Hello,

We build carriers for site machinery and sell them through dealers, who weld or clamp their own drill rigs, lifts and platforms on top. For next season we need a bare remote-controlled tracked chassis in the 6 t class, about 100 a year.

It works in halls and tunnels as well as on open sites, so it runs on batteries: 76.8 V nominal, to suit our dealers' chargers, with 15 kW of drive power. It must carry 6,000 kg moving and 7,000 kg standing. Please keep it within 1.95 m wide, 3.7 m long and 650 mm high, and under 3.2 t bare. We need 120 mm clear under the belly, and no more than 50 kPa on soft ground with the moving load.

Laden, it should reach 3 km/h on the level, climb a 30% slope, turn on the spot on soil, and drive for 45 minutes on a charge. It meets mud, loose stone and air up to 40 °C. The same machine must then cross finished paving without marking it. When the running surface is damaged, one person should be able to renew just the damaged part on site, with the tracks left on.

The operator walks beside it. Radio control is to follow EN 62745. A lost signal, or a stop button on either side, must halt the machine whatever the electronics are doing, and a dealer must be able to add stop buttons of his own.

We are a plate and machine shop: we cut, fold, weld and machine. We can't roll special steel sections, and our welders work by hand in jigs.

Please send us your proposal.

Regards

## Design

**What six tonnes ask of the tracks**

I add up the pieces to about 2,775 kg. The nominal mass is 2,450 kg; I use the higher figure for loads until a machine is weighed. Laden weight is then (6,000 + 2,775) × 9.81 = 86.1 kN.

Shoes 400 mm wide on 2.49 m of flat track give 86.1 / (2 × 0.4 × 2.49) = 43 kPa. Shoes of 300 mm would give 58 kPa and miss the limit.

Turning on the spot sets the peak torque. With a friction of 0.5 on soil, 2.77 m between wheel centres and a 1.32 m gauge, each track needs 0.5 × 86.1 × 2.77 / (4 × 1.32) = 22.6 kN. At the sprocket's 188 mm radius that is 4.2 kN m. Rolling resistance, taken as a tenth of the weight, adds 0.8, so the turn needs 5.0 kN m. A 30% slope needs 3.1 kN m for as long as it lasts.

**Steel chain with loose pads**

A rubber belt is kind to paving, but a torn one is replaced whole, with the track off. I take a steel chain of 101.6 mm pitch with bolted steel shoes and one rubber pad on each. The pad stands 14 mm above the shoe's grousers in the middle and 12 mm at the ends. On paving only rubber touches, until a pad has worn 9 mm, down to its clips; on soft ground the steel bites. Each pad is moulded round a steel core and held by a hooked clip at each end. Two M8 bolts free the outer clip, and the pad slides off.

**One pump for two sprockets**

An electric gearmotor at each sprocket would need both the peak torque and the top speed. With a fixed gear that is 6,100 N m × 5.4 rad/s = 33 kW a side, and field weakening removes only part of it. Two-speed hydraulic motors avoid this. One 15 kW motor turns a 40 cm³ pump, which feeds two bought drives with 40/22 cm³ motors, 50:1 planetary gears and spring-applied brakes.

The pump motor's rated 98 N m give 3,800 N m at each sprocket, and the 220 bar relief valve gives 6,100. Slope and turn both fit. In high range, 57 L/min / 22 cm³ / 50 is 52 rpm, and 11.5 chain pitches a turn make that 3.6 km/h before leakage.

**Keeping it below 650 mm**

The pump motor is 318 mm across. Standing on the cross beams, 385 mm up, it would reach 704 mm. So it hangs between the beams, on a 10 mm skid plate whose lowest face is 133 mm above the ground. The plate ramps up at both ends, has four keels above it, and its screws are countersunk. Tank, valves and batteries stand on it too. The tracks, at about 530 mm, are then the highest part, and a dealer's deck needs risers of more than 143 mm.

The plate's tail passes 11 mm below the drives' hose ends. By itself it would dent there at about 29 kN, but a laden machine that grounds on a stone can put half its weight on it, 43 kN. So a 60 × 40 mm bar in S355, 400 mm long, is screwed under the tail below each drive's hose ends. It leads the load to the tail's ends with 43 kN × 400 mm / 4 / 16,000 mm³ = 269 MPa, against 345 at yield, and bends by less than 1 mm. Should the plate ahead of it give way, the rear beam stops it after 13 mm, which brings the tail no more than 7 mm nearer to the hose ends.

Three cross beams of 160 × 160 × 8 mm tube in S355 take the deck. If all 7,000 kg rest on the middle of one, 68.7 kN × 1.32 m / 4 / 218 cm³ gives about 105 MPa, against 355 at yield.

**Track frames and tension**

Each track frame is an 8 mm folded channel, open downward, with sawn rails for seven bottom rollers. Laden, a roller carries 86.1 / 14 = 6.15 kN on average; its shaft is still to be worked out for 43 kN on one roller, over a stone. Plates inside the channel lead the cross beams' moment into both walls.

The sprocket runs 115 mm beside its 25 mm mounting plate, so chain pull bends that plate sideways. Two 15 mm ribs stiffen it. I estimate less than 200 MPa at relief pressure, still to be tested.

The idler slides on a grease piston for adjustment and on two nested springs for shocks. In reverse it feels twice the chain pull: 2 × 5.0 / 0.188 = 53 kN in a laden turn. The springs are fitted at 55.5 kN, only 4% above a guess, so the idler may move. They reach 70 kN at the end of their 30 mm. At relief pressure they give about 20 mm; if the chain then jumps in the test, they need more preload.

**A shoe over a stone**

The worst case for a shoe is one laden side, 43 kN, on its very tip. The moment is greatest at the link's edge and falls away outward, so the plate is 10 mm thick over the links and 6 mm towards the ends, and the grousers swell likewise. A shoe that was thick from end to end would add weight without carrying more. At the weakest section, 43 kN × 132 mm / 5,800 mm³ = 980 MPa, against about 1,000 for hardened 42CrMo4. A margin of 2% on such figures doesn't show that it stays elastic, so the grousers must be thickened there before release.

**Batteries, air and the stop loop**

Two 38.4 V, 160 Ah lithium iron phosphate packs in series hold 12.3 kWh and weigh 92 kg. Lead-acid batteries, drained only to half, would weigh well over 500 kg for the 45 minutes alone and use up the whole margin to 3.2 t.

Rolling laden at full speed takes 8.6 kW at the tracks, or about 13 kW from the batteries, which is some 55 minutes.

The oil cooler lies flat in the front bay. Its fan draws air past the electrics and blows it up through the core, so the warm air leaves above the chassis.

The side buttons, the dealer's socket and the radio receiver's stop relay, which also opens on a lost signal, form one loop. It feeds the contactor, the inverter's enable input and the valve coils. An open loop stops the pump, centres the valves and closes the brakes without any software.

Each drive takes two working hoses, a drain and a pilot hose, led through sleeves in the rear beam.

**How the pieces are made**

At 100 machines a year the frame, tank and control box are laser-cut or sawn, folded and welded. The drive plates are bored after welding, square to the roller rails, because welding moves them. Sprockets and idlers, 200 of each, are sand cast in 42CrMo4, machined and induction hardened on their running faces. Shafts and rollers are turned from C45.

The tracks take 13,200 shoes and 26,400 clips a year, enough for dies. The shoes are drop forged with 5° draft, which also allows the varying section that a rolled bar can't have. The clips are stamped. Drives, chains, pump set, valves, batteries and radio are bought.

**Building and servicing**

The track frames are welded in jigs, joined by the cross beams and closed by the skid plate, then painted. Rollers, drives, tensioners and tail bars follow, then the power pack from above. The electrics are built on a floor plate at the bench and dropped in. The chains are wound on and closed, the shoes bolted on one by one, and the pads hooked on last.

In service, a cover in each track frame gives access to the grease valve, and the suction strainer comes out under the tank lid. The tail bars are unscrewed to reach all of a drive's screws.

**Check against the brief**

- Payload of 6,000 kg moving and 7,000 kg standing: the beams' sum holds; shoes and roller shafts stay open, and a load test is due.
- Dealers' rigs: risers can be welded to the beams, clear of the two hoses and the cable over the middle one; brackets for clamps aren't in the model yet.
- Size: met, at about 1,745 × 3,275 × 530 mm (560 mm high with the transmitter laid on a track, and up to 30 mm longer as the chains wear and the idlers move out), against 1,950 × 3,700 × 650.
- Mass: met at about 2,775 kg of 3,200, to be weighed.
- Belly clearance: met, 133 mm against 120.
- Ground pressure: met, 43 kPa on average against 50.
- Supply and power: met, 76.8 V and 15 kW.
- Speed: met on paper, 3.6 km/h less leakage, against 3.
- Slope: torque met, 3.1 of 3.8 kN m; brake holding to be tested.
- Turn on soil: met, 5.0 of 6.1 kN m. Above a friction of about 0.6, as on dry concrete, it must turn in a curve.
- Run time: about 55 minutes to empty, against 45, to be tested.
- Mud and loose stone: rollers, idlers and drives have face seals; clogging is to be tested.
- Unmarked paving, and cooling at 40 °C: to be tested.
- Renewing the running surface: met, pad by pad.
- Radio and stops: the receiver is bought to EN 62745; the loop is to be proved on the first machine.

These weak spots stay open. A shoe has no elastic reserve for a shock on top of the stone case. The tail bars are sized for a machine that settles on a stone. One that drops on it could still crush a hose end and spray the operator with oil at up to 220 bar, so the hose ends need more room or a guard of their own, and a laden grounding is to be tested before release. The recoil springs are highly stressed and rely on peening and presetting; their fatigue life is to be worked out. The clips' tight bend needs a crack check on the first lot. A closed deck would send warm air back into the bay, so dealers must leave an opening of 340 × 360 mm over the cooler, with a duct down to it. Deck and duct are the dealer's to build, at the height that he chooses, and the mounting drawing for each chassis, still to be made, must show the opening and the duct.

design.py (build123d, millimetres) builds the pieces and their assembly, and ends with product, the parts list, where each made piece names the folder of its shop programs. Its other words: bodies: what moves as one, the first standing still; joins: how the copies of a body hold; joints: a tree, each at 0 in the pose drawn; stops: copies that meet at the end of a range; couples: gears, screws, belts and cables; rolls: how it runs on the floor; springs: their two ends; cables: drawn only; order: each copy with the way it comes from, and how far; show: about six seconds of the product at work; along: threaded on before the wire is fixed; carries: the load of its use; yearly: how many are made in a year; spec: the ratings, loads, sizes and flows of such a product; drives: what moves each axis; tools: tool points with their payload. Part 1 of 4:

FILE: design.py
"""Remote-controlled tracked chassis, 6 t class: steel tracks with clip-on pads, two-speed hydraulic travel drives, battery power pack.

x runs across, y from the idlers (front) to the sprockets (rear), z up. On a track, u is measured outward from the middle of its chain.
"""

import math

from build123d import *


# ---------------------------------------------------------------- track
GAUGE = 1320
SIDES = (-1, 1)  # left, right
PITCH, LINKS = 101.6, 66
BUSHING_D, PIN_D = 30, 19
RAIL, LINK_BASE = 31, 27  # from the pins to the running rail and to the shoe
LINK_IN, LINK_MID, LINK_OUT = 19, 33, 47
NUT_SEAT, NUT_WINDOW, TRACK_NUT = 16, 45, (18, 11)  # a square nut locks against the end of its window
SHOE_BOLTS = [(x, y) for x in (-LINK_MID, LINK_MID) for y in (-12, 12)]
SHOE_W, GROUSER_Y, GROUSER_END = 400, 46, 50
GROUSER_TOP = 58  # away from the shoe's ends
SHOE_FACE, WING_FACE = LINK_BASE + 10, LINK_BASE + 6  # the plate over the links and away from them
SHOE_MIDDLE, SHOE_SEAT, SHOE_SWELL, SHOE_WING = 10, (22, 36), 50, 105  # x where the section changes, under the pad
SEAT_ROOM, SWELL_ROOM, WING_ROOM = 27.5, 24, 33  # y of the grousers' inner roots
SHOE_HEEL, SHOE_TOE, SHOE_LIP = (-GROUSER_Y, 33.5), (68, 17.5), (65, 13)
SHOE_BACK = [SHOE_HEEL, (-40, LINK_BASE), (47, LINK_BASE), SHOE_LIP, SHOE_TOE]  # flat as far as the notches, over the next links' bosses
NOTCH_W, NOTCH_Y = 32, 46.5
FORGE_DRAFT = 5  # shoes are forged, the shop rolls no hot sections
PAD_L, PAD_TOP, PAD_END, PAD_CROWN = SHOE_W + 3, 72, 62, 150
PAD_SECTION = [(29.5, WING_FACE), (32.5, 36), (34.5, GROUSER_TOP), (33, 60), (24, PAD_TOP)]
PAD_WAIST = [(75, 21.5), (150, 35)]  # its foot clears the grousers' swell as it is hooked on
TREAD_X, TREAD_BARS, TREAD_DEPTH = (27, 130), (45, 107), 5
HEAD_ROOM = 140  # gap in the pad's foot, over the shoe bolts
CORE_W, CORE_T, CORE_Z = 50, 12, 51
CORE_WAIST, CORE_END, CORE_NECK = 16, 28, 20
CLIP_W, CLIP_T, CLIP_R, CLIP_TOP, CLIP_HOOK, CLIP_RAKE, CLIP_HOLES = 58, 6, 9, CORE_Z + 12, 22, 12, (-15, 15)
CLIP_THREAD = 18

# ---------------------------------------------------------------- wheels
TEETH = 23  # every second gap takes a bushing
STEP = 720 / TEETH
PITCH_R = PITCH / 2 / math.sin(math.radians(STEP / 2))
SPROCKET_Y, SPROCKET_Z = 2768, 266
SPROCKET_T, TIP_R, SEAT_R, FLANK = 28, 197, 15.2, 28
HUB_D, HUB_PCD, SPIGOT_D, SPIGOT_PCD, DRIVE_BOLTS = 230, 262, 180, 220, 9  # faces of the travel drive, M14
DRIVE_RATIO, SECOND_STAGE = 50, 5
IDLER_Z = 260
IDLER_R, IDLER_FLANGE_R, IDLER_FLANGE, IDLER_HUB = 150.2, 165, LINK_IN - 1, 50
IDLER_RECESS = [(48, IDLER_HUB), (52, 11, 8), (120, 11, 8), (126, LINK_OUT)]
WEB_HOLES, WEB_HOLE_D, WEB_PCD = 6, 20, 180  # they shed mud
ROLLER_R, CARRIER_R, ROLLER_HALF = 45, 34, 65
ROLLER_Z = PAD_TOP + RAIL + ROLLER_R
ROLLER_Y = [320 + 345 * k for k in range(7)]
CARRIER_Y = (450, 1210, 2150)
SEAL_GAP, POCKET_R, BUSH_FLANGE, END_PLAY = 3, 1, 3, 0.2
# seal: bore, outside and height of a floating face seal; chamber: the oil's room between the bushes, which begin at middle
ROLLER_AXLE = dict(d=30, bore=36, chamber=46, seal=(38, 51, 20), housing=54, half=ROLLER_HALF, middle=20, end=25)
IDLER_AXLE = dict(d=40, bore=48, chamber=68, seal=(48, 62, 25), housing=68, half=IDLER_HUB, middle=9, end=35)
for sizes in (ROLLER_AXLE, IDLER_AXLE):
    pocket = (sizes["seal"][2] - SEAL_GAP) / 2
    sizes |= dict(pocket=pocket, recess=sizes["bore"] + 10, seat=sizes["half"] - pocket - BUSH_FLANGE, shoulder=sizes["half"] + SEAL_GAP + pocket, pin=sizes["end"] / 2 + 0.5)
AXLE_HALF, OILWAY, PLUG_THREAD, SHAFT_FILLET = 93, 96, 12, 0.5
PLUG_M, PLUG_PITCH, PLUG_L = 10, 1, 8  # taper plug DIN 906
OILWAY_D = PLUG_M - PLUG_PITCH
LOCK_PIN_D, LOCK_PIN_L, LOCK_PIN_U, NOTCH_L = 6, 60, 85.5, 6.4  # lies across a notch in the shaft's end, and clocks its collar or slide block
PRESS, RUN, JOURNAL_PLAY = 0.05, 0.08, 0.12  # on diameter; pressing a bush in takes 0.04 of its journal's play
COLLAR_T, COLLAR_RISE, COLLAR_EAR, COLLAR_BOSS, COLLAR_BOLT = 25, 31, 22, 32, 46
COLLAR_U = ROLLER_HALF + SEAL_GAP + COLLAR_T / 2

# ---------------------------------------------------------------- tensioner, along y from the idler's axis
ADJUST, RECOIL = 70, 30
RAM_RISE = 10  # above the idler's axis: the spring clears the bottom rollers by 6 and the beam's top by 9
RAM_Z = IDLER_Z + RAM_RISE
BLOCK_L, BLOCK_W, BLOCK_H, BLOCK_THREAD, BLOCK_BEVEL = 120, 66, 78, 22, 5  # 3 clear of the beam's wall; the bevels clear the guide bars' welds
BLOCK_U = IDLER_HUB + SEAL_GAP + BLOCK_W / 2
YOKE_T, YOKE_FOOT, YOKE_BACK, YOKE_BOLT_U, YOKE_BOLT_Z = 60, 22, 225, 102, 16
SOCKET_D, SOCKET_DEPTH = 30, 25
RAM_D, PISTON_L = 50, 190
WEAR_RINGS, WEAR_RING_W = (116, 138), 10
PISTON_SEAL, PISTON_SEAL_D, PISTON_SEAL_W, BACK_UP_W = 152, 40, 6, 1.5  # the grease reaches 360 bar at full recoil
WIPER_D, WIPER_W = 58, 5
CYLINDER_D, CYLINDER_Y, CYLINDER_L = 80, 298, 267
RAM_DEPTH = YOKE_BACK + PISTON_L + ADJUST - CYLINDER_Y
GREASE_PORT, GREASE_FLAT, TIE_M, TIE_THREAD = RAM_DEPTH - 14, 37, 24, 31
# Two nested springs have 385 + 105 N/mm: 55.5 kN fitted, and 70 kN and 670 MPa at full recoil. In reverse the idler takes twice the chain's pull:
# 40 kN at rated torque and 53 kN in a laden turn, which don't move it, and 65 kN at relief pressure, which leave it 10 mm short of its stop.
SPRING_D, SPRING_WIRE, SPRING_COILS, SPRING_L, SPRING_FREE = 145, 29, 12, 510, 620
SPRING_BAR, SPRING_HRC = "51CrV4, 1500 MPa", 46
CUP_T, CUP_PILOT, CUP_SPIGOT, CUP_SPIGOT_D = 15, 15, 22, 60
INNER_D, INNER_WIRE, INNER_COILS, INNER_L, INNER_FREE = 82, 16, 22, SPRING_L - 2 * CUP_PILOT, 605  # stands on the cups' pilots, guided by the tie rod
SPRING_Y = CYLINDER_Y + CYLINDER_L + CUP_T
BULKHEAD_Y, BULKHEAD_T = SPRING_Y + SPRING_L + CUP_T, 20
CUP_L = CUP_PILOT + CUP_T + CUP_SPIGOT
TIE_D, TIE_FRONT, TIE_BODY, TIE_REAR = 47, CUP_L + 26, SPRING_L - 2 * CUP_PILOT - RECOIL, RECOIL + CUP_L + 40

# ---------------------------------------------------------------- frame
BEAM_W, BEAM_T, BEAM_R, BEAM_TOP, BEAM_FRONT, BEAM_REAR = 260, 8, 18, 360, -100, 2490
BEAM_IN = BEAM_W / 2 - BEAM_T
RAIL_W, RAIL_T, RAIL_GAP, RAIL_Z = 65, 16, 4, ROLLER_Z + COLLAR_RISE
RAIL_U = ROLLER_HALF + RAIL_GAP + RAIL_W / 2
BEAM_FOOT = RAIL_Z + RAIL_T
CARRIER_Z = BEAM_TOP + COLLAR_RISE
TOP_RUN = CARRIER_Z + CARRIER_R + RAIL
IDLER_SLOT, CARRIER_WINDOW = (110, 270), (136, 80)
NUT_BAR = (25, 120, 16)  # under the beam's top, for a carrier collar's bolts
ACCESS_Y, ACCESS, COVER, COVER_BOLT = CYLINDER_Y + GREASE_PORT, (110, 60), (180, 90, 4), 73
RING_Y, RING_T, RING_HOLE, RING_FOOT = 366, 20, SPRING_D + 3, 165  # backs the front beam
GUIDE_W, GUIDE_H, GUIDE_L, GUIDE_GAP = 50, 25, RING_Y - BEAM_FRONT, BLOCK_H + 3
CONDUIT_D, CONDUIT_HOLE, CONDUIT_T, CONDUIT_L, CONDUIT_Z = 48.3, 48.5, 3.2, BEAM_W + 8, 298  # leads cables across a track beam
SUPPLY_Y, STOP_Y, STATION, STATION_BOLT = 1232, 1470, (100, 72, 44), 62  # isolator, charging socket and stop buttons, on the track beams' outer walls
GUARD_Y, GUARD_L, GUARD_T, GUARD_U, GUARD_FOOT, GUARD_BOLT = 1182, 200, 10, 54, 75, (108, 60)
END_T, DRIVE_PLATE_T, DRIVE_PLATE_R, DRIVE_FACE = 20, 25, 150, -102
DRIVE_BACK = DRIVE_FACE - DRIVE_PLATE_T
RIB, RIB_FLAT, RIB_ROOT, RIB_SPLAY = (80, 220, 15), 70, 70, 17  # along the drive plate's edges, from above and below the sprocket's axis to past the drive's flange
SHIELD_R, SHIELD_W, SHIELD_T = 142, 70, 6
CROSS, CROSS_T, CROSS_R, CROSS_Z = 160, 8, 16, 305
CROSS_L, CROSS_Y = GAUGE - BEAM_W, [310 + 1045 * k for k in range(3)]
VENT_D, VENT_Y = 10, 40  # lets a cross beam breathe and drain
DIAPHRAGM_T = 12  # in the track beams, in line with the cross beams' walls
DIAPHRAGM_Y = [CROSS_Y[k] + s * (CROSS - CROSS_T) / 2 for k, s in ((1, -1), (1, 1), (2, -1))]
CAP_W, CAP_L, CAP_HIGH, CAP_LOW = 70, 140, CROSS_Z + CROSS / 2 - BEAM_TOP, 3
SLEEVE_D, SLEEVE_HOLE, SLEEVE_T, SLEEVE_L, SLEEVE_X = 88.9, 89, 4, CROSS + 16, 60
GROMMET_T, GROMMET_L = 2, 20
BAY_RAIL, BAY_RAIL_T, BAY_RAIL_X, BAY_RAIL_TOP = 40, 20, 255, 350
BAY_L = CROSS_Y[1] - CROSS_Y[0] - CROSS
FRONT_BAY_Y, CROSS_FOOT = (CROSS_Y[0] + CROSS_Y[1]) / 2, CROSS_Z - CROSS / 2
# The pump motor hangs 80 below the cross beams, so the belly under it is a skid: ramps at both ends, four keels, and no head that stands out.
BELLY_W, BELLY_T, BELLY_R, BELLY_Z, BELLY_FLAT, FRONT_RAMP, REAR_RAMP = 1048, 10, 15, 143, (1275, 2275), 5, 20
TAIL_Z, TAIL_TOP, TAIL_NOTCH = 217, 335, (445, 2660, 2860)  # its tail is welded between the drive shields, and guards the hoses from below and behind
TAIL_BAR, TAIL_BAR_AT, TAIL_BAR_BOLTS = (60, 400, 40), (410, 2700), [(x, y) for x in (-15, 15) for y in (-165, 165)]  # keeps a laden grounding off the drives' hose ends
OIL_DRAIN, OIL_DRAIN_AT, WATER_DRAINS = (140, 70), (-325, 2160), [(0, 2150), (300, 2150)]
KEEL_T, OUTER_KEEL_T, KEEL_X, KEEL_FRONT, KEEL_SLOT, KEEL_SLOT_AT = 12, 8, (-115, 95), 430, (110, 70), (2188, 202)
FLOOR_W, FLOOR_L, FLOOR_T, FLOOR_WINDOW, FLOOR_SCREW_Y = 460, BAY_L - 30, 5, (380, 320), (645, 995)
FLOOR_Z = CROSS_FOOT + FLOOR_T

# ---------------------------------------------------------------- power pack
PORT = {"G1/4": (13.2, 1.337, 10), "G1/2": (21, 1.814, 12), "G3/4": (26.4, 1.814, 12), "G1": (33.2, 2.309, 14), "G1 1/2": (47.8, 2.309, 16)}  # ISO 228: diameter, pitch, stud length
HOSE_END = {"G1/4": (19, 45, 14), "G1/2": (27, 60, 22), "G3/4": (32, 70, 28), "G1": (41, 83, 34), "G1 1/2": (55, 95, 50)}  # hexagon, length, hose
TANK = dict(w=290, l=580, h=281, t=3, r=4, end=10, rim=22, rim_t=8, lid_t=6, bolt=6, across=3, along=5, foot=(40, 10, 670), feet=95)
TANK_AT = (-275, 1810, BELLY_Z + TANK["foot"][1])
BOX = dict(w=170, l=260, h=72, t=2, r=2, end=6, rim=16, rim_t=8, lid_t=5, bolt=5, across=3, along=4, foot=(25, 8, 320), feet=35)
BOX_AT = (0, 500, FLOOR_Z + BOX["foot"][1])
GASKET_T, GASKET_SEATED = 3, 2.4  # squeezed 20%
FILTER_AT, FILTER_BOLT, FILTER_HOLE = (-31, -230), 32, 62  # on the tank's lid
BREATHER_AT, SELECTOR_AT, SELECTOR_BOLTS = (-10, 190), (140, 220), [(-18, -30), (-18, 30)]
SELECTOR_DRAIN, DROP_PIPE = (-18, 0), (10, 130)  # the selector's tank port, whose pipe ends under the oil
BAFFLE, BAFFLE_Y = (210, 260), (-100, 40)
SUCTION_AT, DRAINS_AT, TANK_PLUG_AT = (0, 55), [(60, 180), (105, 180)], (-60, 22)  # in the tank's rear end
STRAINER_BOSS, BOSS_OUT = (65, 36), 20  # welded through the wall: the strainer inside, the elbow outside
GLASS_AT, GLASS_BOLTS, GLASS_T = (-103, 205), (-38, 38), 16
HANDLE_W, HANDLE_OUT, HANDLE_D, HANDLE_R, HANDLE_AT = 76, 45, 10, 15, (-30, 270)
MOTOR_X, MOTOR_Y, MOTOR_RISE, MOTOR_R = 260, 1827, 160, 159
MOTOR_FEET = [(x, y) for x in (-127, 127) for y in (-127, 127)]  # the centres of IEC 160L; such feet have plain holes, these are tapped
MOUNT = (56, 310, 4)
MOTOR_Z = BELLY_Z + MOUNT[2] + MOTOR_RISE
COWL_END = -339  # 53 from the middle beam
MOTOR_FLANGE, MOTOR_SPIGOT, BELL_PCD = 203, (230, 4), 265  # reduced motor flange FF265
MOTOR_GLANDS, GLAND_TIP = {"U": (-166, 48), "V": (-162, 73), "W": (-150, 95)}, -157  # (x, z) and y on the terminal box, one for each phase
BELL_L, PUMP_PILOT, PUMP_BOLT = 105, 82.55, 53  # pump flange SAE A; the pump has 50 to draw its 45 of shaft
PUMP_SHAFT, PUMP_KEY = 22.22, (6.35, 13.8)  # SAE J744 shaft 22-1; its key's width, and the key's top from the axis
VALVE_Y, VALVE_BOLTS = 1780, [(x, y) for x in (-40, 40) for y in (-55, 55)]
INVERTER_AT, INVERTER_BOLTS = (130, 1130), [(x, y) for x in (-70, 70) for y in (-70, 70)]
INVERTER_FINS, INVERTER_FAN = (24, 7.5, 1.5, 40), (120, 25)  # count, pitch, thickness, height; side, height
COOLER_Y, COOLER_L, COOLER_TOP, COOLER_CORE, HEADER_X, HEADER_Z = 820, 360, 420, 170, 198, 392
SHROUD_T, SHROUD_R, SHROUD_Z, SHROUD_X, SHROUD_LOW, SHROUD_EDGE = 2, 2, 310, 228, 362, 275
FAN_D, FAN_BOLTS = 280, [(x, y) for x in (-125, 125) for y in (-125, 125)]
BRACKET_T, BRACKET_R, BRACKET_H, BRACKET_W = 3, 3, 91, 42
COOLER_BOLTS = (-110, 110)
PACK, PACK_X, PACK_Y, PACK_PLUG, PACK_GRIP = (228, 840, 140), 396, 822, 6, 250  # charged in place; for repair it tilts out between bay rail and track
PACK_BOLTS = [(x, y) for x in (-85, 85) for y in (-340, 340)]
FUSE_AT, CONTACTOR_AT, CONVERTER_AT = (-155, 1200), (-45, 1200), (-140, 1075)
LINK_Y, LINK_Z, POLE_Y, STUD_Z = 625, 9, 1120, 25
SWITCH_BOLTS = [(0, -20), (0, 20)]
BOARD, BOARD_HOLES, STANDOFF_H = (180, 130, 1.6), [(x, y) for x in (-68, 68) for y in (-58, 58)], 10
GLAND_Y, GLAND_Z = (-42, -14, 14, 42, 68), 17
SOCKET_AT, RECEIVER_AT, RECEIVER_BOLTS = (-45, -42), (45, -42), (-38, 38)  # on the control box's lid
RECEIVER_RING, RECEIVER_GROOVE = (18, 2), (2.7, 1.5)  # O-ring round the receiver's lead-through: bore and cord; its groove's width and depth
LOOP_PLUGS = [(-24, -18), (-8, -18), (12, -18)]  # on the board: left stop, right stop, the receiver's relays
HANDSET, HANDSET_LINK, HANDSET_U = (48, 156, 26), 11, 112

# ---------------------------------------------------------------- standard fasteners
COARSE = {3: 0.5, 5: 0.8, 6: 1, 8: 1.25, 10: 1.5, 12: 1.75, 14: 2, 24: 3}
CLEAR = {3: 3.2, 5: 5.5, 6: 6.6, 8: 9, 10: 11, 12: 13.5, 14: 15.5, 24: 25}
HEXAGON = {6: (10, 4, 5.2), 8: (13, 5.3, 6.8), 10: (16, 6.4, 8.4), 12: (18, 7.5, 10.8), 24: (36, 15, 21.5)}  # across flats, head, nut
SUNK_HEAD = {8: (17.92, 5), 12: (26.88, 8)}  # ISO 10642: head, key
CAP_HEAD = {3: (5.5, 2.5), 5: (8.5, 4), 6: (10, 5), 8: (13, 6), 12: (18, 10), 14: (21, 12)}  # head, key

X, Y, Z = Vector(1, 0, 0), Vector(0, 1, 0), Vector(0, 0, 1)
CUT = Mode.SUBTRACT


# ================================================================ sketches and features
def outline(points):
    """A face through (x, y) or (x, y, radius of that corner)."""
    corners = []
    for before, p, after in zip(points[-1:] + points[:-1], points, points[1:] + points[:1]):
        at = Vector(*p[:2])
        if len(p) < 3:
            corners.append([at])
            continue
        a, b = (Vector(*before[:2]) - at).normalized(), (Vector(*after[:2]) - at).normalized()
        half = math.acos(a.dot(b)) / 2
        corners.append([at + a * (p[2] / math.tan(half)), at + (a + b).normalized() * (p[2] / math.sin(half) - p[2]), at + b * (p[2] / math.tan(half))])
    edges = [Edge.make_three_point_arc(*c) for c in corners if len(c) == 3]
    edges += [Edge.make_line(c[-1], d[0]) for c, d in zip(corners, corners[1:] + corners[:1]) if (c[-1] - d[0]).length > 1e-6]
    face = Face(Wire(edges))
    return face if face.normal_at().Z > 0 else -face


def folded(points, t, r):
    """The section of a sheet t thick, bent with inner radius r. points follow its right-hand face."""
    path = [Vector(*p) for p in points]
    ways = [(b - a).normalized() for a, b in zip(path, path[1:])]
    right, left = [points[0]], [tuple(path[0] + Z.cross(ways[0]) * t)[:2]]
    for p, a, b in zip(path[1:], ways, ways[1:]):
        q, turns_left = p + Z.cross(a + b) * (t / (1 + a.dot(b))), a.cross(b).Z > 0
        right.append((p.X, p.Y, r + t * turns_left))
        left.append((q.X, q.Y, r + t * (not turns_left)))
    return outline([*right, points[-1], tuple(path[-1] + Z.cross(ways[-1]) * t)[:2], *left[::-1]])


def both_ways(half):
    """An outline's right half, and its mirror image about x = 0."""
    return half + [(-p[0], *p[1:]) for p in half[::-1]]


def both_ends(half):
    """A turned profile's upper half, and its mirror image about z = 0."""
    return half + [(p[0], -p[1], *p[2:]) for p in half[::-1]]


def polar(r, angle):
    return r * math.cos(math.radians(angle)), r * math.sin(math.radians(angle))


def slope(angle):
    return math.tan(math.radians(angle))


def circle_of(d, count, start=0):
    return [polar(d / 2, start + 360 * k / count) for k in range(count)]


def turn(profile, plane=Plane.XY, mode=Mode.ADD):
    """Revolves (radius, height) points about the plane's normal."""
    revolve(plane * (Plane.XZ * outline(profile)), Axis(plane.origin, plane.z_dir), mode=mode)


def prism(face, plane, start, end, mode=Mode.ADD):
    """Extrudes a face that lies on plane from start to end along its normal."""
    extrude(plane.offset(start) * face, end - start, dir=plane.z_dir, mode=mode)


def block(x, y, z, radius=0, mode=Mode.ADD):
    """A block between the limits x, y and z, with upright edges of that radius."""
    corner = (radius,) if radius else ()
    prism(outline([(x[0], y[0], *corner), (x[1], y[0], *corner), (x[1], y[1], *corner), (x[0], y[1], *corner)]), Plane.XY, *z, mode)


def rods(d, spots, way, length, mode=Mode.ADD):
    add([Solid.make_cylinder(d / 2, length, Plane(origin=spot, z_dir=way)) for spot in spots], mode=mode)


def holes(d, spots, way, depth):
    rods(d, spots, way, depth, CUT)


def tap_drill_depth(m, thread):
    return thread + 3 * COARSE[m]


def tapped(m, spots, way, thread):
    """Blind tapped holes, with the tap drill's run-on and point."""
    core, deep = (m - COARSE[m]) / 2, tap_drill_depth(m, thread)
    for spot in spots:
        turn([(0, 0), (m / 2, 0), (m / 2, thread), (core, thread), (core, deep), (0, deep + 0.6 * core)], Plane(origin=spot, z_dir=way), CUT)


def countersunk(m, spots, way, depth):
    head, r = SUNK_HEAD[m][0] / 2, CLEAR[m] / 2
    for spot in spots:
        turn([(0, 0), (head, 0), (r, head - r), (r, depth), (0, depth)], Plane(origin=spot, z_dir=way), CUT)


def hexagon(flats):
    return outline(circle_of(flats / math.cos(math.pi / 6), 6))


def level(spots, z):
    return [(x, y, z) for x, y in spots]


def shifted(spots, dx, dy):
    return [(x + dx, y + dy, *corner) for x, y, *corner in spots]


def across(size):
    return -size / 2, size / 2


def on_track(side, u, y, z):
    return Vector(side * (GAUGE / 2 + u), y, z)


def facing(at, way, x_dir=None):
    """A place whose z points along way."""
    return Location(Plane(origin=at, z_dir=way, x_dir=x_dir or (Y if abs(Vector(way).X) > 0.9 else X)))


SIDE_VIEW, END_VIEW = Plane.YZ, Plane.XZ  # sketches in (y, z) extruded along +x, and in (x, z) extruded along -y


# ================================================================ the chain's path
def pins_for(sag):
    """(y, z) of the pins, from the top of the idler rearward and round again, with that sag between the carrier rollers."""
    first = 270 - math.degrees(math.acos((IDLER_Z - PAD_TOP) / PITCH_R))
    on_idler = [(y, IDLER_Z + z) for y, z in (polar(PITCH_R, first - STEP * k) for k in range(7))]
    guide = [on_idler[-1], (CARRIER_Y[0] - PITCH, TOP_RUN)]
    for a, b in zip(CARRIER_Y, CARRIER_Y[1:]):
        guide += [(a + PITCH + (b - a - 2 * PITCH) * k / 40, TOP_RUN - sag * math.sin(math.pi * k / 40) ** 2) for k in range(41)]
    guide += [(CARRIER_Y[-1] + PITCH, TOP_RUN)]
    guide += [(SPROCKET_Y + y, SPROCKET_Z + z) for y, z in (polar(PITCH_R, 90 - k / 2) for k in range(361))]
    guide += [(ROLLER_Y[-1] + PITCH, PAD_TOP), (-10 * PITCH, PAD_TOP)]
    pins, k = [guide[0]], 1
    while len(pins) <= LINKS - 6:
        while math.dist(guide[k], pins[-1]) < PITCH:
            k += 1
        a, way = Vector(*guide[k - 1]) - Vector(*pins[-1]), (Vector(*guide[k]) - Vector(*guide[k - 1])).normalized()
        step = a + way * (math.sqrt(a.dot(way) ** 2 - a.dot(a) + PITCH ** 2) - a.dot(way))
        pins.append((pins[-1][0] + step.X, pins[-1][1] + step.Y))
    return pins[:-1] + on_idler[:-1], pins[-1][0] - on_idler[0][0]


def closing_sag(low=0.0, high=40.0):
    """The sag at which the last link reaches the first pin."""
    for _ in range(20):
        middle = (low + high) / 2
        low, high = (low, middle) if pins_for(middle)[1] > 0 else (middle, high)
    return middle


SAG = closing_sag()
PINS = pins_for(SAG)[0]
# A link's own frame: origin between its pins, z outward, y toward the shoe's lip.
LINK_PLACES = [Pos(0, (a[0] + b[0]) / 2, (a[1] + b[1]) / 2) * Rot(math.degrees(math.atan2(b[1] - a[1], b[0] - a[0])), 0, 0) for a, b in zip(PINS, PINS[1:] + PINS[:1])]


# ================================================================ track
def make_link_set():
    """Two offset links with nut windows, the bushing in their inner ends and the pin in their outer ends."""
    half, end_r, drop = PITCH / 2, 28, RAIL - 28
    with BuildPart() as links:
        for way, x0, x1 in ((1, LINK_IN, LINK_MID), (-1, LINK_MID, LINK_OUT)):
            with BuildSketch(SIDE_VIEW.offset(x0)):
                add(outline([(way * half, -RAIL), (way * half, 20), (way * 36, LINK_BASE), (-way * half, LINK_BASE), (-way * half, -RAIL)]))
                with Locations((way * half, -drop)):
                    Circle(end_r)
                with Locations((-way * half, -drop)):
                    Circle(end_r + 4.5, mode=CUT)
            extrude(amount=x1 - x0)
        rods(2 * end_r + 1, [(LINK_MID - 0.3, half, -drop)], X, 0.3, CUT)
        prism(outline(both_ways([(NUT_WINDOW / 2, NUT_SEAT, 1.5), (NUT_WINDOW / 2, -14, 10)])), SIDE_VIEW, 0, LINK_OUT, CUT)
        holes(CLEAR[10], level(SHOE_BOLTS[2:], LINK_BASE), -Z, LINK_BASE)
        mirror(about=Plane.YZ)
        rods(BUSHING_D, [(-LINK_IN, half, 0)], X, 2 * LINK_IN)
        holes(PIN_D + 0.4, [(-LINK_OUT, half, 0)], X, 2 * LINK_OUT)
        rods(PIN_D, [(-LINK_OUT - 2, -half, 0)], X, 2 * LINK_OUT + 4)
    return links.part


def make_chain():
    links = make_link_set().solid()
    return Compound([place * links for place in LINK_PLACES])


def shoe_section(face, room, top=GROUSER_TOP):
    lean = (top - WING_FACE) * slope(FORGE_DRAFT)
    grouser = [(GROUSER_Y - lean, top, 2), (room + lean, top, 2), (room, face, 3)]
    return outline([*SHOE_BACK, (GROUSER_Y, SHOE_HEEL[1], 3), *both_ways(grouser)])


def make_shoe_forging():
    """Two grousers, a bevelled heel, and a lip that tucks under the next shoe and is notched for the links. Bent back over a stone, shoes meet grouser to grouser.

    Plate and grousers swell over the links, and leave room for a socket round each bolt. The grousers' ends fall away with the pad's crown.
    """
    low, wing, seat = SHOE_LIP[1] - 1, shoe_section(WING_FACE, WING_ROOM), shoe_section(SHOE_FACE, SEAT_ROOM)
    sections = [(SHOE_W / 2, shoe_section(WING_FACE, WING_ROOM, GROUSER_END)), (SHOE_WING, wing), (SHOE_SWELL, shoe_section(SHOE_FACE, SWELL_ROOM)),
                (SHOE_SEAT[1], seat), (SHOE_SEAT[0], seat), (SHOE_MIDDLE, wing)]
    with BuildPart() as shoe:
        loft([SIDE_VIEW.offset(x) * face for x, face in both_ways(sections)], ruled=True)
        prism(outline(both_ways([(SHOE_W / 2, low), (SHOE_W / 2 - 50 * slope(FORGE_DRAFT), low + 50)])), END_VIEW, -80, 80, Mode.INTERSECT)
        with BuildSketch(Plane.XY.offset(low)):
            with Locations(*[(x, NOTCH_Y + 1.5 + 20) for x in (-LINK_MID, LINK_MID)]):
                RectangleRounded(NOTCH_W, 40, 2)
        extrude(amount=WING_FACE + 2 - low, taper=-FORGE_DRAFT, mode=CUT)
    return shoe.part


def make_shoe():
    with BuildPart() as shoe:
        add(make_shoe_forging())
        holes(CLEAR[10], level(SHOE_BOLTS, SHOE_FACE), -Z, SHOE_FACE - LINK_BASE)
    return shoe.part


def core_outline():
    """Wide at its ends for the clips' screws, and waisted to pass between the grousers."""
    shoulder = PAD_L / 2 - CORE_END
    return outline(both_ways(both_ends([(shoulder - CORE_NECK, CORE_WAIST / 2, 20), (shoulder, CORE_W / 2, 6), (PAD_L / 2, CORE_W / 2)])))


def make_pad_core():
    with BuildPart() as core:
        prism(core_outline(), Plane.XY, *across(CORE_T))
        for s in SIDES:
            tapped(8, [(s * PAD_L / 2, y, 0) for y in CLIP_HOLES], -s * X, CLIP_THREAD)
    return core.part


def make_pad():
    """Crowned rubber block that sits between the grousers; two H-shaped recesses form its tread."""
    with BuildPart() as pad:
        prism(outline(both_ways(PAD_SECTION)), SIDE_VIEW, *across(PAD_L))
        prism(outline(both_ways([(PAD_L / 2, 0), (PAD_L / 2, PAD_END), (PAD_CROWN, PAD_TOP, 150)])), END_VIEW, -50, 50, Mode.INTERSECT)
        with BuildSketch(Plane.XY.offset(PAD_TOP)):
            with Locations(*[(s * sum(TREAD_X) / 2, 0) for s in SIDES]):
                Rectangle(TREAD_X[1] - TREAD_X[0], 80)
            with Locations(*[(s * sum(TREAD_BARS) / 2, y) for s in SIDES for y in (-32, 32)]):
                RectangleRounded(TREAD_BARS[1] - TREAD_BARS[0], 40, 2, mode=CUT)
        extrude(amount=-TREAD_DEPTH, mode=CUT)
        with BuildSketch(Plane.XY.offset(PAD_TOP - TREAD_DEPTH)):
            with Locations(*[(s * sum(TREAD_X) / 2, 0) for s in SIDES]):
                SlotOverall(TREAD_X[1] - TREAD_X[0] - 12, 21)
        extrude(amount=-2, mode=CUT)
        prism(outline(both_ways([(SHOE_WING, WING_FACE), (SHOE_SWELL, SHOE_FACE)])), END_VIEW, -50, 50, CUT)
        for s in SIDES:
            prism(outline(both_ways([(x, s * y) for x, y in PAD_WAIST])), Plane.XY, WING_FACE, GROUSER_TOP, CUT)
        prism(core_outline(), Plane.XY.offset(CORE_Z), *across(CORE_T), CUT)
        block(across(HEAD_ROOM), across(PITCH), (WING_FACE, CORE_Z), mode=CUT)
    return pad.part


def make_clip():
    """Hardened; hooks under the shoe's end and is screwed to the core of the cured pad. A skid turn's 3 kN bend it with 340 MPa."""
    back, down = polar(CLIP_T, 90 - CLIP_RAKE)
    tip = (-CLIP_HOOK - back, LINK_BASE - down)
    with BuildPart() as clip:
        prism(folded([tip, (CLIP_T, tip[1] - (CLIP_T - tip[0]) * slope(CLIP_RAKE)), (CLIP_T, CLIP_TOP)], CLIP_T, CLIP_R), END_VIEW, *across(CLIP_W))
        fillet(clip.edges().filter_by(Axis.X).group_by(Axis.Z)[-1], 10)
        fillet(clip.edges().filter_by(Axis((0, 0, 0), (back, 0, down))), 5)
        holes(CLEAR[8], [(0, y, CORE_Z) for y in CLIP_HOLES], X, CLIP_T)
    return clip.part


def make_fixed_clip():
    """The inner clip, which stays on its pad; its screws lie flush."""
    with BuildPart() as clip:
        add(make_clip())
        countersunk(8, [(CLIP_T, y, CORE_Z) for y in CLIP_HOLES], -X, CLIP_T)
    return clip.part


# ================================================================ wheels, axles along z
def tooth_ring(grow=0.0):
    """The sprocket's outline: a round seat in each gap, straight flanks, a flat tip."""
    seat, tip, points = SEAT_R - grow, TIP_R + grow, []
    root = PITCH_R - seat / math.sin(math.radians(FLANK))
    half = FLANK - math.degrees(math.asin(root * math.sin(math.radians(FLANK)) / tip))
    for k in range(TEETH):
        points += [polar(tip, 360 * k / TEETH - half), (*polar(root, 360 * k / TEETH), seat), polar(tip, 360 * k / TEETH + half)]
    return outline(points)


def make_sprocket():
    with BuildPart() as sprocket:
        prism(tooth_ring(), Plane.XY, *across(SPROCKET_T))
        turn(both_ends([(0, SPROCKET_T / 2), (HUB_D / 2 + 1, SPROCKET_T / 2), (HUB_D / 2, SPROCKET_T / 2 - 1)]), mode=CUT)
        holes(CLEAR[14], level(circle_of(HUB_PCD, DRIVE_BOLTS), SPROCKET_T / 2), -Z, SPROCKET_T)
    return sprocket.part


def wheel_bore(axle, *corner):
    """From the seat of a bush outward: the recess for its flange, and the pocket for the turning half of the face seal."""
    bore, recess, housing, seat, half = axle["bore"] / 2, axle["recess"] / 2, axle["housing"] / 2, axle["seat"], axle["half"]
    return [(bore, seat - 0.5), (bore + 0.5, seat), (recess, seat, *corner), (recess, seat + BUSH_FLANGE), (housing, seat + BUSH_FLANGE, *corner), (housing, half - 0.5), (housing + 0.5, half)]


def oil_chamber(axle, *corner):
    """About 35 mL between the bushes."""
    return [(axle["chamber"] / 2, axle["middle"] - 1, *corner), (axle["bore"] / 2, axle["middle"] - 1)]


def shaft_socket(axle, length):
    """Through a collar or slide block, from its inner face: the pocket for the standing half of the face seal, and the shaft's seat."""
    r, housing, pocket = axle["end"] / 2, axle["housing"] / 2, axle["pocket"]
    return [(0, 0), (housing + 0.5, 0), (housing, 0.5), (housing, pocket), (r + 0.5, pocket), (r, pocket + 0.5), (r, length), (0, length)]


def make_idler():
    """The links run on its two treads, and the centre flange between them guides the chain."""
    with BuildPart() as idler:
        turn(both_ends(oil_chamber(IDLER_AXLE, 4) + wheel_bore(IDLER_AXLE) + IDLER_RECESS + [(IDLER_R, LINK_OUT), (IDLER_R, IDLER_FLANGE), (IDLER_FLANGE_R, IDLER_FLANGE)]))
        holes(WEB_HOLE_D, level(circle_of(WEB_PCD, WEB_HOLES), -IDLER_HUB), Z, 2 * IDLER_HUB)
    return idler.part


def roller_rim(tread):
    """From the end face inward: flange, tread and waist."""
    flange = tread + (12 if tread == ROLLER_R else 10)
    return [(flange - 1, ROLLER_HALF), (flange, ROLLER_HALF - 1), (flange, 52), (tread, 50, 3), (tread, 17), (tread - 6, 11, 3)]


def make_roller(tread):
    with BuildPart() as roller:
        turn(both_ends(oil_chamber(ROLLER_AXLE) + wheel_bore(ROLLER_AXLE, POCKET_R) + roller_rim(tread)))
    return roller.part


def shaft_steps(axle):
    """From the end inward: press seat, shoulder and journal."""
    end, journal = (axle["end"] + PRESS) / 2, (axle["d"] - JOURNAL_PLAY) / 2
    return [(end - 1, AXLE_HALF), (end, AXLE_HALF - 2), (end, axle["shoulder"], SHAFT_FILLET), (journal - 0.5, axle["shoulder"]), (journal, axle["shoulder"] - 1.5)]


def make_shaft(axle):
    """Oil goes in by the plug in its outer end and out into the wheel's chamber."""
    mouth, way = PLUG_M / 2, OILWAY_D / 2
    with BuildPart() as shaft:
        turn(both_ends([(0, AXLE_HALF)] + shaft_steps(axle)))
        turn([(0, 0), (mouth, 0), (mouth, PLUG_THREAD), (way, PLUG_THREAD), (way, OILWAY), (0, OILWAY + 0.6 * way)], Plane(origin=(0, 0, AXLE_HALF), z_dir=-Z), CUT)
        holes(4, [(0, 0, 0)], X, axle["bore"])
        for s in SIDES:
            block((axle["pin"] - LOCK_PIN_D / 2, axle["d"]), across(axle["d"]), (s * LOCK_PIN_U - NOTCH_L / 2, s * LOCK_PIN_U + NOTCH_L / 2), mode=CUT)
    return shaft.part


OIL_GROOVE = (4, 0.8)  # along a bush's bore


def bush_steps(axle):
    """From the leading end back over the flange, whose underside is z = 0, to the thrust face."""
    r, flange, nose, length = (axle["bore"] + PRESS) / 2, axle["recess"] / 2 - 1.5, (axle["seal"][0] - 0.6) / 2, axle["seat"] - axle["middle"]
    return [(r - 0.5, -length), (r, 1.5 - length), (r, 0), (flange, 0), (flange, BUSH_FLANGE), (nose, BUSH_FLANGE), (nose, axle["shoulder"] - END_PLAY - axle["seat"])]


def make_bush(axle):
    """Its nose reaches through the seal and runs on the collar, so side thrust presses the flange onto the wheel."""
    steps, r = bush_steps(axle), axle["d"] / 2
    start, end = steps[0][1], steps[-1][1]
    with BuildPart() as bush:
        turn(steps + [(r + 0.3, end), (r, end - 0.3), (r, start + 0.5), (r + 0.5, start)])
        block((0, r + OIL_GROOVE[1]), across(OIL_GROOVE[0]), (start, end), mode=CUT)
    return bush.part


def make_seal_half(axle):
    """A hard iron ring, lapped at z = 0, and the rubber ring, drawn as squeezed, that holds it in its pocket and presses it on its twin."""
    (bore, outside, high), housing = (size / 2 for size in axle["seal"]), axle["housing"] / 2
    with BuildPart() as seal:
        turn([(bore, 0.5), (outside - 2.5, 0), (outside, 0), (outside, 2.5), (housing, 4), (housing, high - 1.5), (housing - 1.5, high), (bore, high - 1)])
    return seal.part


def collar_outline():
    ear = COLLAR_RISE - COLLAR_EAR
    return outline(both_ways([(COLLAR_BOLT + 14, COLLAR_RISE), (COLLAR_BOLT + 14, ear, 3), (COLLAR_BOSS, ear, 3), (COLLAR_BOSS, -COLLAR_BOSS, COLLAR_BOSS / 2)]))


def make_roller_collar():
    """Pressed on the shaft's end; its face at y = COLLAR_RISE is bolted to the frame."""
    with BuildPart() as collar:
        prism(collar_outline(), Plane.XY, *across(COLLAR_T))
        turn(shaft_socket(ROLLER_AXLE, COLLAR_T), Plane.XY.offset(-COLLAR_T / 2), CUT)
        holes(LOCK_PIN_D, [(-COLLAR_BOSS, -ROLLER_AXLE["pin"], LOCK_PIN_U - COLLAR_U)], X, 2 * COLLAR_BOSS)
        holes(CLEAR[12], [(s * COLLAR_BOLT, COLLAR_RISE, 0) for s in SIDES], -Y, COLLAR_EAR)
    return collar.part


# ================================================================ tensioner
def make_slide_block():
    """x runs outward along the idler's shaft."""
    with BuildPart() as slide:
        Box(BLOCK_W, BLOCK_L, BLOCK_H)
        chamfer(slide.edges().filter_by(Axis.Y).group_by(Axis.X)[-1], BLOCK_BEVEL)
        turn(shaft_socket(IDLER_AXLE, BLOCK_W), Plane(origin=(-BLOCK_W / 2, 0, 0), z_dir=X), CUT)
        holes(LOCK_PIN_D, [(LOCK_PIN_U - BLOCK_U, IDLER_AXLE["pin"], -BLOCK_H / 2)], Z, BLOCK_H)
        tapped(12, [(YOKE_BOLT_U - BLOCK_U, BLOCK_L / 2, s * YOKE_BOLT_Z) for s in SIDES], -Y, BLOCK_THREAD)
    return slide.part


def yoke_outline(stock=0):
    """stock: what stands on the feet and on the back before they are milled."""
    front, foot = BLOCK_L / 2 - stock, BLOCK_L / 2 + YOKE_FOOT
    pad = [(36, YOKE_BACK), (30, YOKE_BACK + stock)] if stock else []
    return outline(both_ways([(54, IDLER_FLANGE_R + 13, 20), (54, front), (118, front), (118, foot), (84, foot, 5), (84, YOKE_BACK, 45), *pad]))


def make_yoke():
    with BuildPart() as yoke:
        prism(yoke_outline(), Plane.XY, *across(YOKE_T))
        holes(CLEAR[12], [(s * YOKE_BOLT_U, BLOCK_L / 2, t * YOKE_BOLT_Z) for s in SIDES for t in SIDES], Y, YOKE_FOOT)
        r = SOCKET_D / 2
        turn([(0, 0), (r + 0.5, 0), (r, 0.5), (r, SOCKET_DEPTH), (0, SOCKET_DEPTH)], Plane(origin=(0, YOKE_BACK, RAM_RISE), z_dir=-Y), CUT)
    return yoke.part


PISTON_R = (RAM_D - RUN) / 2
PISTON_SPIGOT = [((SOCKET_D + PRESS) / 2 - 1, 3 - SOCKET_DEPTH), ((SOCKET_D + PRESS) / 2, 5 - SOCKET_DEPTH), ((SOCKET_D + PRESS) / 2, 0), (PISTON_R, 0)]
PISTON_NOSE = [(14, PISTON_L), (15, PISTON_L - 1), (15, PISTON_L - 22), (PISTON_R - 1, PISTON_L - 22), (PISTON_R, PISTON_L - 24)]
PISTON_GROOVES = [(z, WEAR_RING_W + 0.2, RAM_D / 2 - 1.5) for z in WEAR_RINGS] + [(PISTON_SEAL, BACK_UP_W + PISTON_SEAL_W + 0.5, PISTON_SEAL_D / 2)]  # start, width, root radius


def make_piston():
    with BuildPart() as piston:
        turn([(0, PISTON_SPIGOT[0][1])] + PISTON_SPIGOT + PISTON_NOSE[::-1] + [(0, PISTON_L)])
        for z, width, root in PISTON_GROOVES:
            turn([(root, z), (RAM_D, z), (RAM_D, z + width), (root, z + width)], mode=CUT)
    return piston.part


def make_ring(inner, outer, length):
    with BuildPart() as ring:
        turn([(inner / 2, 0), (outer / 2, 0), (outer / 2, length), (inner / 2, length)])
    return ring.part


def make_piston_seal():
    """A U-cup, open toward the grease; its lips are drawn free, into the bore and the groove that they press on."""
    inner, outer, flare = PISTON_SEAL_D / 2, RAM_D / 2, 0.4
    with BuildPart() as seal:
        turn([(inner, 0), (outer, 0), (outer + flare, PISTON_SEAL_W), (outer - 1.5, PISTON_SEAL_W), ((inner + outer) / 2, PISTON_SEAL_W / 2), (inner + 1.5, PISTON_SEAL_W), (inner - flare, PISTON_SEAL_W)])
    return seal.part

def make_wiper():
    ram = RAM_D / 2
    with BuildPart() as wiper:
        turn([(WIPER_D / 2, 0), (WIPER_D / 2, WIPER_W), (ram + 0.5, WIPER_W), (ram + 0.5, 0), (PISTON_R, -1.5), (PISTON_R, -2.5), (ram + 2, 0)])
    return wiper.part


CYLINDER_MOUTH = [(WIPER_D / 2 + 0.5, 0), (WIPER_D / 2, 0.5), (WIPER_D / 2, WIPER_W), (RAM_D / 2 + 1, WIPER_W), (RAM_D / 2, WIPER_W + 3)]


def make_grease_cylinder():
    """Open at z = 0; the spring cup and tie rod go into its back, the grease valve into its side."""
    r, ram, seat = CYLINDER_D / 2, RAM_D / 2, CYLINDER_L - CUP_SPIGOT - 0.5
    with BuildPart() as cylinder:
        turn([(0, RAM_DEPTH), (ram, RAM_DEPTH), *CYLINDER_MOUTH[::-1], (r - 1, 0), (r, 1), (r, CYLINDER_L - 1), (r - 1, CYLINDER_L),
              (CUP_SPIGOT_D / 2 + 0.5, CYLINDER_L), (CUP_SPIGOT_D / 2, CYLINDER_L - 0.5), (CUP_SPIGOT_D / 2, seat), (0, seat)])
        tapped(TIE_M, [(0, 0, seat)], -Z, TIE_THREAD)
        block((GREASE_FLAT, r), across(CYLINDER_D), (GREASE_PORT - 20, GREASE_PORT + 20), mode=CUT)
        holes(16, [(r, 0, GREASE_PORT)], -X, r - ram + 5)
    return cylinder.part


def make_grease_valve():
    with BuildPart() as valve:
        turn([(0, -10), (8, -10), (8, 20), (5, 20), (5, 28), (2.5, 30), (3.3, 34, 2), (2, 37), (0, 37)])
        prism(hexagon(24), Plane.XY, 0, 20)
    return valve.part


CUP_FRONT = [(SPRING_D / 2 - SPRING_WIRE - 3, CUP_PILOT), (SPRING_D / 2 - SPRING_WIRE - 1, CUP_PILOT - 2), (SPRING_D / 2 - SPRING_WIRE - 1, 0), (SPRING_D / 2 - 1, 0), (SPRING_D / 2, -1)]
CUP_BACK = [(CUP_SPIGOT_D / 2 - 1.3, -CUP_T - CUP_SPIGOT), (CUP_SPIGOT_D / 2 - 0.3, 1 - CUP_T - CUP_SPIGOT), (CUP_SPIGOT_D / 2 - 0.3, -CUP_T), (SPRING_D / 2 - 1, -CUP_T), (SPRING_D / 2, 1 - CUP_T)]


def make_spring_cup():
    """The spring stands on z = 0. One cup sits in the cylinder's back, one in the bulkhead."""
    with BuildPart() as cup:
        turn([(CLEAR[TIE_M] / 2, CUP_PILOT)] + CUP_FRONT + CUP_BACK[::-1] + [(CLEAR[TIE_M] / 2, CUP_BACK[0][1])])
    return cup.part


def make_recoil_spring():
    return make_ring(SPRING_D - 2 * SPRING_WIRE, SPRING_D, SPRING_L)


def make_inner_spring():
    return make_ring(INNER_D - 2 * INNER_WIRE, INNER_D, INNER_L)


TIE_END = TIE_BODY + TIE_REAR
TIE_NOSE = [(TIE_M / 2 - 2, -TIE_FRONT), (TIE_M / 2, 2 - TIE_FRONT), (TIE_M / 2, 0), (TIE_D / 2 - 1, 0), (TIE_D / 2, 1)]
TIE_TAIL = [(TIE_M / 2 - 2, TIE_END), (TIE_M / 2, TIE_END - 2), (TIE_M / 2, TIE_BODY), (TIE_D / 2 - 1, TIE_BODY), (TIE_D / 2, TIE_BODY - 1)]
TIE_THREADS = [(-TIE_FRONT, 36 - TIE_FRONT), (TIE_END, TIE_END - 50)]


def make_tie_rod():
    """Its body's rear shoulder ends the recoil."""
    with BuildPart() as rod:
        turn([(0, -TIE_FRONT)] + TIE_NOSE + TIE_TAIL[::-1] + [(0, TIE_END)])
    return rod.part


# ================================================================ frame
CARRIER_BOLTS = [(s * COLLAR_U, y + t * COLLAR_BOLT) for y in CARRIER_Y for s in SIDES for t in SIDES]
RAIL_BOLTS = [(COLLAR_U, y + t * COLLAR_BOLT) for y in ROLLER_Y for t in SIDES] + [(GUARD_BOLT[0], GUARD_Y + t * GUARD_BOLT[1]) for t in SIDES]


def wall_threads(side):
    """In a track beam's outer wall, for the access cover and the two stations."""
    return [(side * BEAM_W / 2, y + t * reach, z - BEAM_TOP) for y, z, reach in ((ACCESS_Y, RAM_Z, COVER_BOLT), (SUPPLY_Y, CONDUIT_Z, STATION_BOLT), (STOP_Y, CONDUIT_Z, STATION_BOLT)) for t in SIDES]


def make_track_beam(side):
    """A channel, open downward. The origin lies on its top, over the idler's axis."""
    foot, axis = BEAM_FOOT - BEAM_TOP, RAM_Z - BEAM_TOP
    with BuildPart() as beam:
        prism(folded(both_ways([(BEAM_W / 2, foot), (BEAM_W / 2, 0)]), BEAM_T, BEAM_R), END_VIEW, -BEAM_REAR, -BEAM_FRONT)
        block(across(IDLER_SLOT[0]), (BEAM_FRONT - 50, IDLER_SLOT[1]), (-BEAM_T, 0), 25, CUT)
        for y in CARRIER_Y:
            block(across(CARRIER_WINDOW[0]), (y - CARRIER_WINDOW[1] / 2, y + CARRIER_WINDOW[1] / 2), (-BEAM_T, 0), 8, CUT)
        holes(CLEAR[12], level(CARRIER_BOLTS, 0), -Z, BEAM_T)
        with BuildSketch(SIDE_VIEW.offset(side * BEAM_W / 2)):
            with Locations((ACCESS_Y, axis)):
                SlotOverall(*ACCESS)
        extrude(amount=-side * BEAM_T, mode=CUT)
        holes(CONDUIT_HOLE, [(-BEAM_W / 2, y, CONDUIT_Z - BEAM_TOP) for y in (SUPPLY_Y, STOP_Y)], X, BEAM_W)
        holes(8, wall_threads(side), -side * X, BEAM_T)
    return beam.part


def make_access_cover():
    with BuildPart() as cover:
        block(across(COVER[0]), across(COVER[1]), (0, COVER[2]), 25)
        holes(CLEAR[8], [(t * COVER_BOLT, 0, 0) for t in SIDES], Z, COVER[2])
    return cover.part


def make_roller_rail():
    with BuildPart() as rail:
        block(across(RAIL_W), (BEAM_FRONT, BEAM_REAR), across(RAIL_T))
        holes(12, level(shifted(RAIL_BOLTS, -RAIL_U, 0), RAIL_T / 2), -Z, RAIL_T)
    return rail.part


def make_bar(w, length, h):
    with BuildPart() as bar:
        Box(w, length, h)
    return bar.part


def make_nut_bar():
    with BuildPart() as bar:
        Box(*NUT_BAR)
        holes(12, [(0, t * COLLAR_BOLT, NUT_BAR[2] / 2) for t in SIDES], -Z, NUT_BAR[2])
    return bar.part


def beam_inside(*below):
    """The origin lies on the recoil spring's axis."""
    return outline(both_ways([*below, (BEAM_IN, BEAM_FOOT - RAM_Z), (BEAM_IN, BEAM_TOP - BEAM_T - RAM_Z, BEAM_R + 2)]))


def make_front_diaphragm():
    """A closed ring round the tensioner, behind the front beam: it ties both walls, both roller rails and the four guide bars."""
    between, over_flange = RAIL_U - RAIL_W / 2 - 0.5, BEAM_FOOT - 8 - RAM_Z
    with BuildPart() as plate:
        prism(beam_inside((36, RING_FOOT - RAM_Z, 10), (46, over_flange, 5), (between, over_flange), (between, BEAM_FOOT - RAM_Z)), Plane.XY, 0, RING_T)
        holes(RING_HOLE, [(0, 0, 0)], Z, RING_T)
    return plate.part


def make_diaphragm():
    """Leads a cross beam's moment into both walls of the open track beam."""
    with BuildPart() as plate:
        prism(beam_inside(), Plane.XY, 0, DIAPHRAGM_T)
    return plate.part


def make_bulkhead():
    """Takes the recoil spring's thrust."""
    with BuildPart() as plate:
        prism(beam_inside(), Plane.XY, 0, BULKHEAD_T)
        holes(CUP_SPIGOT_D, [(0, 0, 0)], Z, BULKHEAD_T)
    return plate.part


def make_end_plate():
    with BuildPart() as plate:
        prism(outline(both_ways([(RAIL_U + RAIL_W / 2, 0, 4), (RAIL_U + RAIL_W / 2, BEAM_TOP - RAIL_Z + 5, BEAM_R + BEAM_T)])), Plane.XY, 0, END_T)
    return plate.part


def make_drive_plate():
    """The origin lies on the sprocket's axis; x runs rearward, y up."""
    root = BEAM_REAR + END_T - SPROCKET_Y
    with BuildPart() as plate:
        prism(outline([(root, RAIL_Z - SPROCKET_Z), (-60, -DRIVE_PLATE_R, DRIVE_PLATE_R), (DRIVE_PLATE_R, -DRIVE_PLATE_R, DRIVE_PLATE_R),
                       (DRIVE_PLATE_R, DRIVE_PLATE_R, DRIVE_PLATE_R), (-60, DRIVE_PLATE_R, DRIVE_PLATE_R), (root, BEAM_TOP - 10 - SPROCKET_Z)]), Plane.XY, *across(DRIVE_PLATE_T))
        holes(SPIGOT_D, [(0, 0, DRIVE_PLATE_T / 2)], -Z, DRIVE_PLATE_T)
        holes(CLEAR[14], level(circle_of(SPIGOT_PCD, DRIVE_BOLTS), DRIVE_PLATE_T / 2), -Z, DRIVE_PLATE_T)
    return plate.part


def make_drive_rib():
    """It stands askew to the end plate; the wedge at its root is the groove of its weld."""
    with BuildPart() as rib:
        prism(outline([(12, 0), (RIB[0], 0), (RIB[0], RIB_FLAT), (12, RIB[1]), (0, RIB[1]), (0, 12)]), Plane.XY, *across(RIB[2]))
    return rib.part


def make_drive_shield():
    """A rolled half ring round the rear of the travel motor."""
    with BuildPart() as shield:
        revolve(Plane.XZ * outline([(SHIELD_R - SHIELD_T, 0), (SHIELD_R, 0), (SHIELD_R, SHIELD_W), (SHIELD_R - SHIELD_T, SHIELD_W)]), Axis.Z, 180)
    return shield.part


def make_chain_guard():
    """Keeps the lower run under the rollers. The origin lies on the roller rail's underside, over the middle of the chain."""
    with BuildPart() as guard:
        prism(folded([(RAIL_U + RAIL_W / 2, 0), (GUARD_U, 0), (GUARD_U, GUARD_FOOT - RAIL_Z)], GUARD_T, 12), END_VIEW, *across(GUARD_L))
        chamfer(guard.edges().filter_by(Axis.X).group_by(Axis.Z)[0], 30)
        holes(CLEAR[12], [(GUARD_BOLT[0], t * GUARD_BOLT[1], 0) for t in SIDES], -Z, GUARD_T)
    return guard.part


def make_cross_beam(sleeved):
    with BuildPart() as beam:
        with BuildSketch(SIDE_VIEW):
            RectangleRounded(CROSS, CROSS, CROSS_R)
            RectangleRounded(CROSS - 2 * CROSS_T, CROSS - 2 * CROSS_T, CROSS_R - CROSS_T, mode=CUT)
        extrude(amount=CROSS_L / 2, both=True)
        holes(VENT_D, [(0, VENT_Y if sleeved else -VENT_Y, -CROSS / 2)], Z, CROSS_T)
        if sleeved:
            holes(SLEEVE_HOLE, [(s * SLEEVE_X, -CROSS / 2, 0) for s in SIDES], Y, CROSS)
    return beam.part


def make_sleeve():
    """Leads hoses and cables through a cross beam."""
    return make_ring(SLEEVE_D - 2 * SLEEVE_T, SLEEVE_D, SLEEVE_L)


def make_conduit():
    return make_ring(CONDUIT_D - 2 * CONDUIT_T, CONDUIT_D, CONDUIT_L)


def make_grommet(d, wall):
    """Covers the edge of a tube's end, which lies at z = 0."""
    r = d / 2 - wall
    with BuildPart() as grommet:
        turn([(r - GROMMET_T, -GROMMET_L), (r - 0.05, -GROMMET_L), (r - 0.05, 0), (d / 2, 0), (d / 2, 3), (r - GROMMET_T, 3, 3)])
    return grommet.part


def make_beam_cap():
    """Leads a cross beam's top down onto the track beam."""
    with BuildPart() as cap:
        prism(outline([(0, 0), (CAP_W, 0), (CAP_W, CAP_LOW), (0, CAP_HIGH)]), Plane.XY, *across(CAP_L))
    return cap.part


def make_bay_rail():
    with BuildPart() as rail:
        Box(BAY_RAIL, BAY_L, BAY_RAIL_T)
        holes(8, [(0, COOLER_Y + y - FRONT_BAY_Y, BAY_RAIL_T / 2) for y in COOLER_BOLTS], -Z, BAY_RAIL_T)
    return rail.part


def foot_bolts(v):
    return [(s * v["feet"], t * (v["foot"][2] / 2 - 15)) for s in SIDES for t in SIDES]


FLOOR_BOLTS = {8: shifted([(y, x) for x, y in foot_bolts(BOX)], *BOX_AT[:2]) + shifted(INVERTER_BOLTS, *INVERTER_AT),
               6: [p for at in (FUSE_AT, CONTACTOR_AT, CONVERTER_AT) for p in shifted(SWITCH_BOLTS, *at)]}
FLOOR_SCREWS = [(x, y) for x in KEEL_X for y in FLOOR_SCREW_Y]


def make_floor():
    """Carries the electrics on the inner keels, clear of the wet; the cooler's fan draws through its window."""
    with BuildPart() as floor:
        block(across(FLOOR_W), across(FLOOR_L), (-FLOOR_T, 0), 10)
        block(across(FLOOR_WINDOW[0]), [COOLER_Y - FRONT_BAY_Y + y for y in across(FLOOR_WINDOW[1])], (-FLOOR_T, 0), 20, CUT)
        for m, spots in (*FLOOR_BOLTS.items(), (6, FLOOR_SCREWS)):
            holes(CLEAR[m], level(shifted(spots, 0, -FRONT_BAY_Y), 0), -Z, FLOOR_T)
    return floor.part


def on_ramp(y):
    """(y, z) on top of the belly's front ramp."""
    return y, BELLY_Z + (BELLY_FLAT[0] - y) * slope(FRONT_RAMP)


TAIL_Y = (BELLY_FLAT[1] + (TAIL_Z - BELLY_Z) / slope(REAR_RAMP), SPROCKET_Y + SHIELD_R - SHIELD_T)
PACKS = [Pos(s * PACK_X, *on_ramp(PACK_Y)) * Rot(-FRONT_RAMP, 0, 0) for s in SIDES]
# thread, places on the underside, and the way in
BELLY_SCREWS = {"Battery bolt": (8, [(pack * Pos(x, y, -BELLY_T)).position for pack in PACKS for x, y in PACK_BOLTS], Plane(PACKS[0]).z_dir),
                "Motor bolt": (12, level(shifted(MOTOR_FEET, MOTOR_X, MOTOR_Y), BELLY_Z - BELLY_T), Z),
                "Tray bolt": (8, level(shifted(foot_bolts(TANK), *TANK_AT[:2]), BELLY_Z - BELLY_T), Z),
                "Valve bolt": (8, level(shifted(VALVE_BOLTS, 0, VALVE_Y), BELLY_Z - BELLY_T), Z)}
TAIL_SCREWS = [p for s in SIDES for p in shifted(TAIL_BAR_BOLTS, s * TAIL_BAR_AT[0], TAIL_BAR_AT[1])]
